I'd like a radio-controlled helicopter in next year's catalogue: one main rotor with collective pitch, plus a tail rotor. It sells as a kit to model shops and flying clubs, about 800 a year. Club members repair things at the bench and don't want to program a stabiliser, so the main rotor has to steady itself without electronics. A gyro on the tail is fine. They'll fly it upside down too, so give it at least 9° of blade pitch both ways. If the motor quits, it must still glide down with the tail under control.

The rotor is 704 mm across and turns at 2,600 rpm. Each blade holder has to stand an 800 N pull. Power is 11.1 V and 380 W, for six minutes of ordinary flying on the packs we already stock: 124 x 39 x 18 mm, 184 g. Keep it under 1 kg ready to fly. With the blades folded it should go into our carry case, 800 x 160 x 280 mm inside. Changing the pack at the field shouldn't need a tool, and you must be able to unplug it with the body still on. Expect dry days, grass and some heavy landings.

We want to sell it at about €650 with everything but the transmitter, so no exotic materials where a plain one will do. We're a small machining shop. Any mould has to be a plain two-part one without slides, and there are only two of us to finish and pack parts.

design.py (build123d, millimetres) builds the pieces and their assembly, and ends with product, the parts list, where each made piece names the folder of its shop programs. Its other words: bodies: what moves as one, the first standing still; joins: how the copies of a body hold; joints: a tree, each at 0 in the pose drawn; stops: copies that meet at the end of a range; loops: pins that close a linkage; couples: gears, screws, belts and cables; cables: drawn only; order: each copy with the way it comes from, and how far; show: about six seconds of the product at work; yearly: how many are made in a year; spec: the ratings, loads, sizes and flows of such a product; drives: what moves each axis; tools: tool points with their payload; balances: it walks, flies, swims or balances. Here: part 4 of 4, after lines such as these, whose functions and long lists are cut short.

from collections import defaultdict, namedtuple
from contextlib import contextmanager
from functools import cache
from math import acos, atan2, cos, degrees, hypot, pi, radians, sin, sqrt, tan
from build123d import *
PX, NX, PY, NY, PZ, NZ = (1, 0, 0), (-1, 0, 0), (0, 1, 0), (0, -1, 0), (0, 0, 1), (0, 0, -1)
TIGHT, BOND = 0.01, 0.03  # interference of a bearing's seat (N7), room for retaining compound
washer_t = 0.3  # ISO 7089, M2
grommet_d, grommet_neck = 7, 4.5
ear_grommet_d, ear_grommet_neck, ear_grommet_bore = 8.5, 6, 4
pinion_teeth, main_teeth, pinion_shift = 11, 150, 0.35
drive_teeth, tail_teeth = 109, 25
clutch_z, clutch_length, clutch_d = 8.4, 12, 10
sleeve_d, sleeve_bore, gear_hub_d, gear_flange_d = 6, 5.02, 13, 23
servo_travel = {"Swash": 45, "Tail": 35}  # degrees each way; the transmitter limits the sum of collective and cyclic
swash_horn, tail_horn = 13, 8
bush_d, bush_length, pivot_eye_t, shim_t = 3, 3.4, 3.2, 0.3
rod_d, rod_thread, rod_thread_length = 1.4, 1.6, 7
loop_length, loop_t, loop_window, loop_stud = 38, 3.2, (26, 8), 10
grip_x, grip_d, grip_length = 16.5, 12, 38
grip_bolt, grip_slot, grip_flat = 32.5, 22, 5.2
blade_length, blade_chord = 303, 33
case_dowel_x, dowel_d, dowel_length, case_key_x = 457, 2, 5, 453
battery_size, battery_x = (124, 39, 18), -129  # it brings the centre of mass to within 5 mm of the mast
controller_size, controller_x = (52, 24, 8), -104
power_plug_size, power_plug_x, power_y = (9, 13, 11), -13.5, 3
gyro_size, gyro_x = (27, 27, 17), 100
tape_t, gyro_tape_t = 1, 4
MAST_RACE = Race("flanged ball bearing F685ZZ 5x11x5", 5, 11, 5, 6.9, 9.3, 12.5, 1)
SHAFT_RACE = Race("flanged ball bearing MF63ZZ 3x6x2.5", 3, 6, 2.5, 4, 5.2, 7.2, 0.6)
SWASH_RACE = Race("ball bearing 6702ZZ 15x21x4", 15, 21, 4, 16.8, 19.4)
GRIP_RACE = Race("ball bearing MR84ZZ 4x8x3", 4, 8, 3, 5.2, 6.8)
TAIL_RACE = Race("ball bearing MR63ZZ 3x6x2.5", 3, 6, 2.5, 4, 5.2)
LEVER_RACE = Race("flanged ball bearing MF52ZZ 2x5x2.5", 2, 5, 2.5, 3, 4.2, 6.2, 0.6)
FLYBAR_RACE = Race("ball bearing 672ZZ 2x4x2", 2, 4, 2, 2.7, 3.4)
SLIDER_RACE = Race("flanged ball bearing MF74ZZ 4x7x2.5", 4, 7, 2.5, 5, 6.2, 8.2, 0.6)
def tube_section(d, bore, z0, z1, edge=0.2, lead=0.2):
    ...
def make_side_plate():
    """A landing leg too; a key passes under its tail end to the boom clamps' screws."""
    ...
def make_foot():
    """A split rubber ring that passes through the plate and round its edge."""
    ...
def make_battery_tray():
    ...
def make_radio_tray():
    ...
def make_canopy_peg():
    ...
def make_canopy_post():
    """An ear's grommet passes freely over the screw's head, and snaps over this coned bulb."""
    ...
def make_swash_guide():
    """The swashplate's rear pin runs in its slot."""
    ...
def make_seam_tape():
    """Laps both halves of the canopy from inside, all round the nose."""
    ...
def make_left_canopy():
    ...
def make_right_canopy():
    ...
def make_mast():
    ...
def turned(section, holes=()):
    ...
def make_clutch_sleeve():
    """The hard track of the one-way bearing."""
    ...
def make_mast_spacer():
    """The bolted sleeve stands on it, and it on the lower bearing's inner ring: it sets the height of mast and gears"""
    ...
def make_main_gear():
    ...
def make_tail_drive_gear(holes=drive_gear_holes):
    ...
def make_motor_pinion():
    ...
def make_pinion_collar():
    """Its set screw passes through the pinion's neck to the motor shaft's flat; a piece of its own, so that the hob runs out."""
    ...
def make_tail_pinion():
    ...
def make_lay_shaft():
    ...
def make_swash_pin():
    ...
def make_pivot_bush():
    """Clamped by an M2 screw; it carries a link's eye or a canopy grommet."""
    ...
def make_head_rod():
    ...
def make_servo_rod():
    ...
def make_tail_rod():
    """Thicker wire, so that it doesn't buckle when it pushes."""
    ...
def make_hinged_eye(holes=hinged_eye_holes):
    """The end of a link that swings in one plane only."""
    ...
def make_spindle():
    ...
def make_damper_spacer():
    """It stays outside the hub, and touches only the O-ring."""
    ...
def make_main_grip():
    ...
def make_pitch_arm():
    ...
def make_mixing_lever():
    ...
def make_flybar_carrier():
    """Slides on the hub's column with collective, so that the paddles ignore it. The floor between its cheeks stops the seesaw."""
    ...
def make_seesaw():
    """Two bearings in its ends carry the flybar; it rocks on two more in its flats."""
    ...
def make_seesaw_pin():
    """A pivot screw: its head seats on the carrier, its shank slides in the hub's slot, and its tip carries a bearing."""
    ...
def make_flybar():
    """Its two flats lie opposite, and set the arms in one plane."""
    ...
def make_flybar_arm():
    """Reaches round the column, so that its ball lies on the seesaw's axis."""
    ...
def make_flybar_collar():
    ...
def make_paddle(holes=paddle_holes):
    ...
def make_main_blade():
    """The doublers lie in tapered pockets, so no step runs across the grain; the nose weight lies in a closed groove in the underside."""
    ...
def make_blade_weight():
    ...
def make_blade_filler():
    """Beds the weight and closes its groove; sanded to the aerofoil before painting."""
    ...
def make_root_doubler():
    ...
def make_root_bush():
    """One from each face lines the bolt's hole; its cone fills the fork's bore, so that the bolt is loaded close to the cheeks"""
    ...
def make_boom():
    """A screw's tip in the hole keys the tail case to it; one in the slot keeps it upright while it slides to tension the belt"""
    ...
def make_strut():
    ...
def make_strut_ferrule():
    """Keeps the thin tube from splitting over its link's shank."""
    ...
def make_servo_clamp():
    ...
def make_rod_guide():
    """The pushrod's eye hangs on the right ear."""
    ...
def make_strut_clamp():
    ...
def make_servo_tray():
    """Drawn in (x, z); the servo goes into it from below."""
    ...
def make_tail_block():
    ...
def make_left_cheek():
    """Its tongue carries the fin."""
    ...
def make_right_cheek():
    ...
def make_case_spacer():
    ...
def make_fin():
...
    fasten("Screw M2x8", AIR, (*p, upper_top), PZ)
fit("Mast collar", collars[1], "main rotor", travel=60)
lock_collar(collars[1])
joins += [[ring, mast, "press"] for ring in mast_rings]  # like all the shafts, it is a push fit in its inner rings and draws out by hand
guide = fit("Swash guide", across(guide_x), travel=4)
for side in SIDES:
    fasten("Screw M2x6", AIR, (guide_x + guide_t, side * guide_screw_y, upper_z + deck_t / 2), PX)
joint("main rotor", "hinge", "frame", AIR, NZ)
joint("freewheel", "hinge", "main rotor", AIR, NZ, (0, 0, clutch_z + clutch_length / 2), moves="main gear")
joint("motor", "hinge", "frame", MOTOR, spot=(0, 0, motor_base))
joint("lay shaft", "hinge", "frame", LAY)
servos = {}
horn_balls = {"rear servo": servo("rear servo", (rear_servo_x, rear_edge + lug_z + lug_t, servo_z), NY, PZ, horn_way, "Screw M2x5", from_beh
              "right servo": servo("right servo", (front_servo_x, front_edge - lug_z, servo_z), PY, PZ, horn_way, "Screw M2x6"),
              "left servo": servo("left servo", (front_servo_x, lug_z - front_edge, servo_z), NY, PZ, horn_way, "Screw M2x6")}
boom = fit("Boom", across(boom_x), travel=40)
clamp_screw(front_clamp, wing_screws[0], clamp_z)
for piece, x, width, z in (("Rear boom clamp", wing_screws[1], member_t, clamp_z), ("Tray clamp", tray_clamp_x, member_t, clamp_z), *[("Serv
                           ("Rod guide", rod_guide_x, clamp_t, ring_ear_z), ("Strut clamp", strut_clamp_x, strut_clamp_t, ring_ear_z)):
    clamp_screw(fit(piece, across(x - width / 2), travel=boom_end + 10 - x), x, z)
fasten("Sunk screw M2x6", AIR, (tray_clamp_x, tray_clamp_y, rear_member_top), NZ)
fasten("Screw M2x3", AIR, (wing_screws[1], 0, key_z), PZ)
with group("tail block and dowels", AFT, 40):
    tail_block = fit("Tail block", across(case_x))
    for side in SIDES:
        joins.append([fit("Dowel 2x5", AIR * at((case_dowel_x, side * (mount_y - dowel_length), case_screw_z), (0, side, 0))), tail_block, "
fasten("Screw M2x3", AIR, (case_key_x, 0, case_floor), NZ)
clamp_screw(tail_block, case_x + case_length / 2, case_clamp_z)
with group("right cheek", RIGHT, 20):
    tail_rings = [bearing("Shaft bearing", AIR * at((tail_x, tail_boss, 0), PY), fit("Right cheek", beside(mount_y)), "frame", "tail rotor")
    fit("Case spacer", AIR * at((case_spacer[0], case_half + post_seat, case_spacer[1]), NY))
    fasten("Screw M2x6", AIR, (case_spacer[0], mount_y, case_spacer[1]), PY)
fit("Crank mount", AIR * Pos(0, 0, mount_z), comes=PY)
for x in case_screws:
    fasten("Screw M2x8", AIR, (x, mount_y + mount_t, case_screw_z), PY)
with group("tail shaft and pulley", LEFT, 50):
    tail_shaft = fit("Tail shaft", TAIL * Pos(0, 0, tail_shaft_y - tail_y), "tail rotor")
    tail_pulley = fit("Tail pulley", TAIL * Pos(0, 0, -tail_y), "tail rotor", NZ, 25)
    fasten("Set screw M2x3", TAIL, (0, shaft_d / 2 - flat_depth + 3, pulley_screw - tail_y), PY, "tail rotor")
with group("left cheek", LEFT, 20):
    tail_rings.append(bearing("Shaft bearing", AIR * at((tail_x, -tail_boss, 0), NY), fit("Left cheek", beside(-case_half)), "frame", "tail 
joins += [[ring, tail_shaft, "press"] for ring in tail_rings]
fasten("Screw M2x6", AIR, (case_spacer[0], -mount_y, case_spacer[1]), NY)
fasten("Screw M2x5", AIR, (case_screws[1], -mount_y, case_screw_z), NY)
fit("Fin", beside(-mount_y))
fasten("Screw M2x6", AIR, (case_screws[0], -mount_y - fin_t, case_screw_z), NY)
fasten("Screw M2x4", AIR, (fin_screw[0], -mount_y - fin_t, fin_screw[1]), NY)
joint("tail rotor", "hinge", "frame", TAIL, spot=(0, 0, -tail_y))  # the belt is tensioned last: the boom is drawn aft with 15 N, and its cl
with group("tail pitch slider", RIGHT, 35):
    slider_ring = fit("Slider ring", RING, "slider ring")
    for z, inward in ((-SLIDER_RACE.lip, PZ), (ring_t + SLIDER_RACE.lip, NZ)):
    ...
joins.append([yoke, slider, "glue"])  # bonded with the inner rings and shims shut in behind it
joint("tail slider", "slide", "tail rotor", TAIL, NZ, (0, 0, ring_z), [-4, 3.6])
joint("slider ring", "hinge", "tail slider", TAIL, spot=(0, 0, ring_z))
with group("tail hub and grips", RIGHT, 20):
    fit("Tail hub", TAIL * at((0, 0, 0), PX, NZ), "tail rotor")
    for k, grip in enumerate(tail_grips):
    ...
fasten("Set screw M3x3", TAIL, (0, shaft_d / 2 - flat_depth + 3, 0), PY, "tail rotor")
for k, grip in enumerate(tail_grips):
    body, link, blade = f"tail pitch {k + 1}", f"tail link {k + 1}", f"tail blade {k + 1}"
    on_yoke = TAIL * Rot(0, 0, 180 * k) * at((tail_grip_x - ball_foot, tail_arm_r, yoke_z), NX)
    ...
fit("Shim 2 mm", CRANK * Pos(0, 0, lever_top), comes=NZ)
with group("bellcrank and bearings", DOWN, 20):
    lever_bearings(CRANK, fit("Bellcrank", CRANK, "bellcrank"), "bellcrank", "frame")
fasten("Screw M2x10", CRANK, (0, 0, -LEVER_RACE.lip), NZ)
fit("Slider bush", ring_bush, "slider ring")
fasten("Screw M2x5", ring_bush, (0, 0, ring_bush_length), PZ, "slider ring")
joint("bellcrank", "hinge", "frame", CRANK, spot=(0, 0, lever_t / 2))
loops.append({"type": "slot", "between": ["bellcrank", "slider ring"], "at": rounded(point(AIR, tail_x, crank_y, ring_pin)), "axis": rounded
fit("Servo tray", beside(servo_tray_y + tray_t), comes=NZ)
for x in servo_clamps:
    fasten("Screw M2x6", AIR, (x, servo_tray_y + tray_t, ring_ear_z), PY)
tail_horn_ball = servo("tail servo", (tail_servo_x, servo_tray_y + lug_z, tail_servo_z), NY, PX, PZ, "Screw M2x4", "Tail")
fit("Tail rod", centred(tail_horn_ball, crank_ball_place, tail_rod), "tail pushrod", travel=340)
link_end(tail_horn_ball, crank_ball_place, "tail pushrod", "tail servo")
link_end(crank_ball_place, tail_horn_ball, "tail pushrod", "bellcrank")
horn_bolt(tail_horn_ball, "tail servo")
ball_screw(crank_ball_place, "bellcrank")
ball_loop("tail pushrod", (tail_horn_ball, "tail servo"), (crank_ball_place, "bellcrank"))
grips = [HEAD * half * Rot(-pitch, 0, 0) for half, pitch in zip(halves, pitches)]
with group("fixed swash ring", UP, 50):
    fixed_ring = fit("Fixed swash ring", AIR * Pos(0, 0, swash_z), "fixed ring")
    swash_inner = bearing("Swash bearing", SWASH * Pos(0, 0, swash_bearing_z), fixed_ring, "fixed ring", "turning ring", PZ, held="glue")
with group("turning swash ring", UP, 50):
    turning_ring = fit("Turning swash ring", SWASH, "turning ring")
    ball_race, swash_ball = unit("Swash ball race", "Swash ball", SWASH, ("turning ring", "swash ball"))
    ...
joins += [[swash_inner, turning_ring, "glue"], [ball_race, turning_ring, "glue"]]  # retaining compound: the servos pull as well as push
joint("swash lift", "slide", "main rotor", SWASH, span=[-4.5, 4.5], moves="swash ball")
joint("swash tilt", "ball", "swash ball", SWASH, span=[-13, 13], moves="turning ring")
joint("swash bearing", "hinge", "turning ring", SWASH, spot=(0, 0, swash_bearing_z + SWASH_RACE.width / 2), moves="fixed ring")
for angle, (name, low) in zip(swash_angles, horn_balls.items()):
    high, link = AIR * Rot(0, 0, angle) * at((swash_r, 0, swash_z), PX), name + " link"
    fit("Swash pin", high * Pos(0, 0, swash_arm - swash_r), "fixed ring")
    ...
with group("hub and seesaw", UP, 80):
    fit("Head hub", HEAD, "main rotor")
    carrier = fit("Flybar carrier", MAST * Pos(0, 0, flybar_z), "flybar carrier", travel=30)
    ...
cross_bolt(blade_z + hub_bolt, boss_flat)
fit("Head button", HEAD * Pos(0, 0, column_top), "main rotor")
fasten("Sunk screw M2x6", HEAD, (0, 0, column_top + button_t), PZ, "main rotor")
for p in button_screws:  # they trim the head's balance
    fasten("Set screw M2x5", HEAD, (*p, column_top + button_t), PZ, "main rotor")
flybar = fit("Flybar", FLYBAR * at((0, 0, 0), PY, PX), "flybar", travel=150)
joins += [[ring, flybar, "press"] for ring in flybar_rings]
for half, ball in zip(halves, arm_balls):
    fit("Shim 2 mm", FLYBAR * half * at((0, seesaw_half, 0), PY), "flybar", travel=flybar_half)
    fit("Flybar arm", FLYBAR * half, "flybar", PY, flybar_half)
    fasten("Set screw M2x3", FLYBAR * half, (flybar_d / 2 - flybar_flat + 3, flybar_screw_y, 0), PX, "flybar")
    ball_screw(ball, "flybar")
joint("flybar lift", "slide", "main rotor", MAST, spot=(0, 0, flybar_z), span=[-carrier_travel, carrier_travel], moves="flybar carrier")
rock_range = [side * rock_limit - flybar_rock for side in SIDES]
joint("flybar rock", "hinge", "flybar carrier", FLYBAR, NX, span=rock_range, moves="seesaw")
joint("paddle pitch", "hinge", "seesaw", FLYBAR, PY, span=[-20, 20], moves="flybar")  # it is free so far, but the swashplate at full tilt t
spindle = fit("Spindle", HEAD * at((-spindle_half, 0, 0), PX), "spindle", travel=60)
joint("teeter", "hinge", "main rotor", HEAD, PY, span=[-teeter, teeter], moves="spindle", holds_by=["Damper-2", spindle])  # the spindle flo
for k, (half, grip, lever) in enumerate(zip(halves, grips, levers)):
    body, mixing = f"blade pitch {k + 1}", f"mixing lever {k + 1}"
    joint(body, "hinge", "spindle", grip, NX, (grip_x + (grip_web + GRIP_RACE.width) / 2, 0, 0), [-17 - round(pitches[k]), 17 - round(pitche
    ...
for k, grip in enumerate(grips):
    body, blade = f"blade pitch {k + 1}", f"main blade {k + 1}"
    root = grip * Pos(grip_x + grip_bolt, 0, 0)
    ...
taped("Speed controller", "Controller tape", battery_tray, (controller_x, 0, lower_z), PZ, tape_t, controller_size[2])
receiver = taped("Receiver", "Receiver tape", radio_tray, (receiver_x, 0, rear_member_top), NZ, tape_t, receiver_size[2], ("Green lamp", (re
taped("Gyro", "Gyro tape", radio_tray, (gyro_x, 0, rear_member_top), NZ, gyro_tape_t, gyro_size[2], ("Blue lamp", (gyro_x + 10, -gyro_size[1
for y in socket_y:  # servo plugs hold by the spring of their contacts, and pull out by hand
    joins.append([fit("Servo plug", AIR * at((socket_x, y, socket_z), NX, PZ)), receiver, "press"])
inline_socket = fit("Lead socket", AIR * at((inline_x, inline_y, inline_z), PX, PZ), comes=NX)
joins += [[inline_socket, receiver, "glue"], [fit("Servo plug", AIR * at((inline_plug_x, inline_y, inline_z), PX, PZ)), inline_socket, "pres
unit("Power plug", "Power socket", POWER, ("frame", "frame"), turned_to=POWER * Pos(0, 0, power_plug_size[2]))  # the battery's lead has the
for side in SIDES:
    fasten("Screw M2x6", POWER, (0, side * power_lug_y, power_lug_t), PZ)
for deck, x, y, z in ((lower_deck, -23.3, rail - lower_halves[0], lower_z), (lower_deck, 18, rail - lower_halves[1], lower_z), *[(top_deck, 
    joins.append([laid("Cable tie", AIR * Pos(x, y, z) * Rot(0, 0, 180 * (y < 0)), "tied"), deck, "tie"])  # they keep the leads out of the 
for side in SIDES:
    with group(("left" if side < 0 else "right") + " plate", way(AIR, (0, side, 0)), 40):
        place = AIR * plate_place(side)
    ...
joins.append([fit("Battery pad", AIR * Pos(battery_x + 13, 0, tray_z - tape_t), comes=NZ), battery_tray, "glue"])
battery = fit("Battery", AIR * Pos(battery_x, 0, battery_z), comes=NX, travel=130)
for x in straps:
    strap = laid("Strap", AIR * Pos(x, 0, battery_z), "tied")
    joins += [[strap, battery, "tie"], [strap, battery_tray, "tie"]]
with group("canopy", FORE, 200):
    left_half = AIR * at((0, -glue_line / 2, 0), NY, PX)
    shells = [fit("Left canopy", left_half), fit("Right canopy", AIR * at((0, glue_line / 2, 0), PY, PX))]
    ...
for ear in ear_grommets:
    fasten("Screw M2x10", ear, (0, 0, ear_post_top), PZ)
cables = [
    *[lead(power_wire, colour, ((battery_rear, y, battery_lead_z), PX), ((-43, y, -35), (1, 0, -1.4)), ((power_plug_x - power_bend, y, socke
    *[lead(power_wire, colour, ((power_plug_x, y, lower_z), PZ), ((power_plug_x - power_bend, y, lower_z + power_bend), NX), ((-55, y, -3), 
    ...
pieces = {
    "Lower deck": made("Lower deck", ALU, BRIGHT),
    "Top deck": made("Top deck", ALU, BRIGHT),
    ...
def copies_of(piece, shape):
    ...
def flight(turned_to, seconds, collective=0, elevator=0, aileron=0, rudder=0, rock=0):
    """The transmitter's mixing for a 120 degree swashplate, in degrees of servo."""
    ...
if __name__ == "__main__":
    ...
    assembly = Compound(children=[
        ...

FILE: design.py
        *copies_of("Pitch arm", make_pitch_arm()),  # Pitch arm
        *copies_of("Mixing lever", make_mixing_lever()),  # Mixing lever
        *copies_of("Seesaw", make_seesaw()),  # Seesaw
        *copies_of("Flybar arm", make_flybar_arm()),  # Flybar arm
        *copies_of("Flybar collar", make_flybar_collar()),  # Flybar collar
        *copies_of("Boom", make_boom()),  # Boom
        *copies_of("Strut", make_strut()),  # Strut
        *copies_of("Servo clamp", make_servo_clamp()),  # Servo clamp
        *copies_of("Rod guide", make_rod_guide()),  # Rod guide
        *copies_of("Strut clamp", make_strut_clamp()),  # Strut clamp
        *copies_of("Tail block", make_tail_block()),  # Tail block
        *copies_of("Left cheek", make_left_cheek()),  # Left cheek
        *copies_of("Right cheek", make_right_cheek()),  # Right cheek
        *copies_of("Case spacer", make_case_spacer()),  # Case spacer
        *copies_of("Slider ring", make_slider_ring()),  # Slider ring
        *copies_of("Pitch yoke", make_pitch_yoke()),  # Pitch yoke
        *copies_of("Bellcrank", make_bellcrank()),  # Bellcrank
        *copies_of("Crank mount", make_crank_mount()),  # Crank mount
        *copies_of("Side plate", make_side_plate()),  # Side plate
        *copies_of("Servo tray", make_servo_tray()),  # Servo tray
        *copies_of("Battery tray", make_battery_tray()),  # Battery tray
        *copies_of("Radio tray", make_radio_tray()),  # Radio tray
        *copies_of("Swash guide", make_swash_guide()),  # Swash guide
        *copies_of("Fin", make_fin()),  # Fin
        *copies_of("Root doubler", make_root_doubler()),  # Root doubler
        *copies_of("Tail pinion", make_tail_pinion()),  # Tail pinion
        *copies_of("Main grip", make_main_grip()),  # Main grip
        *copies_of("Tail grip", make_tail_grip()),  # Tail grip
        *copies_of("Motor pinion", make_motor_pinion()),  # Motor pinion
        *copies_of("Pivot bush", make_pivot_bush()),  # Pivot bush
        *copies_of("Damper spacer", make_damper_spacer()),  # Damper spacer
        *copies_of("Slider sleeve", make_slider_sleeve()),  # Slider sleeve
        *copies_of("Flybar carrier", make_flybar_carrier()),  # Flybar carrier
        *copies_of("Swash pin", make_swash_pin()),  # Swash pin
        *copies_of("Mast", make_mast()),  # Mast
        *copies_of("Lay shaft", make_lay_shaft()),  # Lay shaft
        *copies_of("Tail shaft", make_tail_shaft()),  # Tail shaft
        *copies_of("Spindle", make_spindle()),  # Spindle
        *copies_of("Tail hub", make_tail_hub()),  # Tail hub
        *copies_of("Head rod", make_head_rod()),  # Head rod
        *copies_of("Servo rod", make_servo_rod()),  # Servo rod
        *copies_of("Tail rod", make_tail_rod()),  # Tail rod
        *copies_of("Flybar", make_flybar()),  # Flybar
        *copies_of("Clutch sleeve", make_clutch_sleeve()),  # Clutch sleeve
        *copies_of("Main gear", make_main_gear()),  # Main gear
        *copies_of("Tail drive gear", make_tail_drive_gear()),  # Tail drive gear
        *copies_of("Hinged eye", make_hinged_eye()),  # Hinged eye
        *copies_of("Tail link", make_tail_link()),  # Tail link
        *copies_of("Paddle", make_paddle()),  # Paddle
        *copies_of("Tail blade", make_tail_blade()),  # Tail blade
        *copies_of("Main blade", make_main_blade()),  # Main blade
        *copies_of("Left canopy", make_left_canopy()),  # Left canopy
        *copies_of("Right canopy", make_right_canopy()),  # Right canopy
        *copies_of("Foot", make_foot()),  # Foot
        *copies_of("Mast spacer", make_mast_spacer()),  # Mast spacer
        *copies_of("Canopy peg", make_canopy_peg()),  # Canopy peg
        *copies_of("Canopy post", make_canopy_post()),  # Canopy post
        *copies_of("Strut ferrule", make_strut_ferrule()),  # Strut ferrule
        *copies_of("Slider bush", make_slider_bush()),  # Slider bush
        *copies_of("Root bush", make_root_bush()),  # Root bush
        *copies_of("Blade weight", make_blade_weight()),  # Blade weight
        *copies_of("Seesaw pin", make_seesaw_pin()),  # Seesaw pin
        *copies_of("Pinion collar", make_pinion_collar()),  # Pinion collar
        *copies_of("Screw M2x3", screw(2, 3)),  # Screw M2x3

        *copies_of("Screw M2x4", screw(2, 4)),  # Screw M2x4
        *copies_of("Screw M2x5", screw(2, 5)),  # Screw M2x5
        *copies_of("Screw M2x6", screw(2, 6)),  # Screw M2x6
        *copies_of("Screw M2x8", screw(2, 8)),  # Screw M2x8
        *copies_of("Screw M2x10", screw(2, 10)),  # Screw M2x10
        *copies_of("Screw M2x12", screw(2, 12)),  # Screw M2x12
        *copies_of("Screw M2x14", screw(2, 14)),  # Screw M2x14
        *copies_of("Screw M2x16", screw(2, 16)),  # Screw M2x16
        *copies_of("Screw M2.5x6", screw(2.5, 6)),  # Screw M2.5x6
        *copies_of("Blade bolt", screw(3, 16)),  # Blade bolt
        *copies_of("Tail blade bolt", screw(2, 12)),  # Tail blade bolt
        *copies_of("Sunk screw M2x6", screw(2, 6, "sunk")),  # Sunk screw M2x6
        *copies_of("Sunk screw M2x8", screw(2, 8, "sunk")),  # Sunk screw M2x8
        *copies_of("Sunk screw M2x10", screw(2, 10, "sunk")),  # Sunk screw M2x10
        *copies_of("Button screw M3x8", screw(3, 8, "button")),  # Button screw M3x8
        *copies_of("Set screw M2x3", screw(2, 3, "set")),  # Set screw M2x3
        *copies_of("Set screw M2x5", screw(2, 5, "set")),  # Set screw M2x5
        *copies_of("Set screw M3x3", screw(3, 3, "set")),  # Set screw M3x3
        *copies_of("Set screw M3x4", screw(3, 4, "set")),  # Set screw M3x4
        *copies_of("Lock nut M2", nut(2, 4, 1.6, 2.2)),  # Lock nut M2
        *copies_of("Lock nut M3", nut(3, 5.5, 2.4, 4)),  # Lock nut M3
        *copies_of("Washer M2", washer(2.2, 5, washer_t)),  # Washer M2
        *copies_of("Washer M2.5", washer(2.7, 6, 0.5)),  # Washer M2.5
        *copies_of("Shim 2 mm", washer(2.05, 3, shim_t)),  # Shim 2 mm
        *copies_of("Shim 3 mm", washer(3.05, 4, shim_t)),  # Shim 3 mm
        *copies_of("Shim 4 mm", washer(4.05, 5.2, shim_t)),  # Shim 4 mm
        *copies_of("Stud M1.6x10", turned(tube_section(rod_thread, 0, -loop_stud, 0))),  # Stud M1.6x10
        *copies_of("Dowel 2x5", turned(tube_section(dowel_d, 0, 0, dowel_length))),  # Dowel 2x5
        *copies_of("Damper", make_damper()),  # Damper
        *copies_of("Mast bearing outer", bearing_outer(MAST_RACE)),  # Mast bearing outer
        *copies_of("Mast bearing inner", bearing_inner(MAST_RACE)),  # Mast bearing inner
        *copies_of("Shaft bearing outer", bearing_outer(SHAFT_RACE)),  # Shaft bearing outer
        *copies_of("Shaft bearing inner", bearing_inner(SHAFT_RACE)),  # Shaft bearing inner
        *copies_of("Swash bearing outer", bearing_outer(SWASH_RACE)),  # Swash bearing outer
        *copies_of("Swash bearing inner", bearing_inner(SWASH_RACE)),  # Swash bearing inner
        *copies_of("Grip bearing outer", bearing_outer(GRIP_RACE)),  # Grip bearing outer
        *copies_of("Grip bearing inner", bearing_inner(GRIP_RACE)),  # Grip bearing inner
        *copies_of("Tail bearing outer", bearing_outer(TAIL_RACE)),  # Tail bearing outer
        *copies_of("Tail bearing inner", bearing_inner(TAIL_RACE)),  # Tail bearing inner
        *copies_of("Lever bearing outer", bearing_outer(LEVER_RACE)),  # Lever bearing outer
        *copies_of("Lever bearing inner", bearing_inner(LEVER_RACE)),  # Lever bearing inner
        *copies_of("Flybar bearing outer", bearing_outer(FLYBAR_RACE)),  # Flybar bearing outer
        *copies_of("Flybar bearing inner", bearing_inner(FLYBAR_RACE)),  # Flybar bearing inner
        *copies_of("Slider bearing outer", bearing_outer(SLIDER_RACE)),  # Slider bearing outer
        *copies_of("Slider bearing inner", bearing_inner(SLIDER_RACE)),  # Slider bearing inner
        *copies_of("Clutch cup", turned(tube_section(clutch_d, 8.05, 0, clutch_length))),  # Clutch cup
        *copies_of("Clutch rollers", turned(tube_section(8, sleeve_d - 3 * TIGHT, 0.1, clutch_length - 0.1))),  # Clutch rollers
        *copies_of("Swash ball race", make_swash_ball_race()),  # Swash ball race
        *copies_of("Swash ball", make_swash_ball()),  # Swash ball
        *copies_of("Link end", make_link_end()),  # Link end
        *copies_of("Link ball", make_link_ball()),  # Link ball
        *copies_of("Motor stator", make_motor_stator()),  # Motor stator
        *copies_of("Motor rotor", make_motor_rotor()),  # Motor rotor
        *copies_of("Swash servo case", make_servo_case()),  # Swash servo case
        *copies_of("Swash servo horn", servo_horn(swash_horn)),  # Swash servo horn
        *copies_of("Tail servo case", make_servo_case()),  # Tail servo case
        *copies_of("Tail servo horn", servo_horn(tail_horn)),  # Tail servo horn
        *copies_of("Belt", make_belt()),  # Belt
        *copies_of("Grommet", grommet(grommet_d, grommet_neck, bush_d)),  # Grommet
        *copies_of("Ear grommet", grommet(ear_grommet_d, ear_grommet_neck, ear_grommet_bore)),  # Ear grommet
        *copies_of("Seam tape", make_seam_tape()),  # Seam tape
        *copies_of("Blade filler", make_blade_filler()),  # Blade filler
        *copies_of("Battery", brick(battery_size, 2.5)),  # Battery
        *copies_of("Strap", make_strap()),  # Strap
        *copies_of("Speed controller", brick(controller_size, 2)),  # Speed controller
        *copies_of("Receiver", make_receiver()),  # Receiver
        *copies_of("Green lamp", make_lamp()),  # Green lamp
        *copies_of("Gyro", brick(gyro_size, 1.5)),  # Gyro
        *copies_of("Blue lamp", make_lamp()),  # Blue lamp
        *copies_of("Controller tape", brick((40, 20, tape_t), 0)),  # Controller tape
        *copies_of("Receiver tape", brick((12, 40, tape_t), 0)),  # Receiver tape
        *copies_of("Gyro tape", brick((29, 27, gyro_tape_t), 0)),  # Gyro tape
        *copies_of("Servo plug", brick(plug_size, 0)),  # Servo plug
        *copies_of("Lead socket", make_lead_socket()),  # Lead socket
        *copies_of("Power socket", brick(power_plug_size, 1)),  # Power socket
        *copies_of("Power plug", make_power_plug()),  # Power plug
        *copies_of("Thrust housing washer", thrust_housing_washer(GRIP_RACE)),  # Thrust housing washer
        *copies_of("Thrust shaft washer", thrust_shaft_washer(GRIP_RACE)),  # Thrust shaft washer
        *copies_of("Tail thrust housing washer", thrust_housing_washer(TAIL_RACE)),  # Tail thrust housing washer
        *copies_of("Tail thrust shaft washer", thrust_shaft_washer(TAIL_RACE)),  # Tail thrust shaft washer
        *copies_of("Cable tie", make_cable_tie()),  # Cable tie
        *copies_of("Battery pad", brick((90, 32, tape_t), 0)),  # Battery pad
    ])

product = {
    "name": "RC helicopter, 360 class, collective pitch",
    "yearly": 800,
    "balances": True,
    "pieces": pieces,
    "bodies": dict(bodies),
    "joins": joins,
    "joints": joints,
    "stops": [{"joint": "flybar rock", "at": end, "between": [seesaw, carrier]} for end in rock_range],
    "loops": loops,
    "couples": [{"follows": "motor", "drive": "main rotor", "ratio": main_teeth / pinion_teeth, "between": [pinion, main_gear]},
                {"follows": "lay shaft", "drive": "main rotor", "ratio": drive_teeth / tail_teeth, "between": [tail_pinion, drive_gear]},
                {"follows": "tail rotor", "drive": "lay shaft", "ratio": 1, "between": [tail_pulley, front_pulley], "belt": belt}],
    # The controller's governor holds the head at 2600 rpm; the motor's 3500 rpm/V through 150:11 give 2850 unloaded at 11.1 V.
    # A servo's peak is its stall torque; it holds half of that for long.
    "drives": [{"joint": "main rotor", "by": motor, "rated": 0.6, "peak": 1.1, "speed": 15600},
               *[{"joint": name, "by": pair, "rated": stall / 2, "peak": stall, "speed": 600} for name, pair in servos.items() for stall in [0.15 if name == "tail servo" else 0.16]]],
    "tools": [{"on": "Main blade-1", "at": rounded(point(places["Main blade"][0], blade_length, 0, 0)), "payload_kg": 0}],  # the blade's tip; it carries only its own battery
    # 11.1 V, 40 A peak: battery, power plug, speed controller; three phase wires from there to the motor, which needs no sensor.
    # 5 V, 4 A: the controller's regulator feeds the receiver through the 22 AWG throttle lead (socket 2).
    # The receiver feeds and steers the left, right and rear swash servos (sockets 1, 4, 5) and the gyro (socket 3).
    # Four servos that start or stall together take 0.7 A each, gyro and receiver 0.15 A: 2.95 A at the peak.
    # The gyro feeds and steers the tail servo through the wrapped lead. Each servo has its own driver and potentiometer.
    # There is no fuse, which would stop the rotor in flight: the controller's own cut-outs guard pack, wires and motor.
    # To stop: throttle cut or the receiver's fail-safe shuts the controller off; pulling the power plug cuts both rails.
    "cables": cables,
    "order": stages[0],
    "show": [flight(40, 1.2, rock=0), flight(120, 1.2, collective=17, rudder=servo_travel["Tail"]), flight(200, 1.2, collective=6, elevator=24, rudder=10, rock=6),
             flight(280, 1.2, collective=6, aileron=22, rudder=-servo_travel["Tail"], rock=-6), flight(360, 1.2, rock=0)],
    "spec": {"grams": 905,
             "volts": 11.1, "watts": 380, "run_hours": 0.1,
             "loads": [{"on": "Main grip-1", "newtons": 800, "way": rounded(way(grips[0], PX)), "at": rounded(point(grips[0], grip_x + grip_bolt, 0, 0))}]},
}
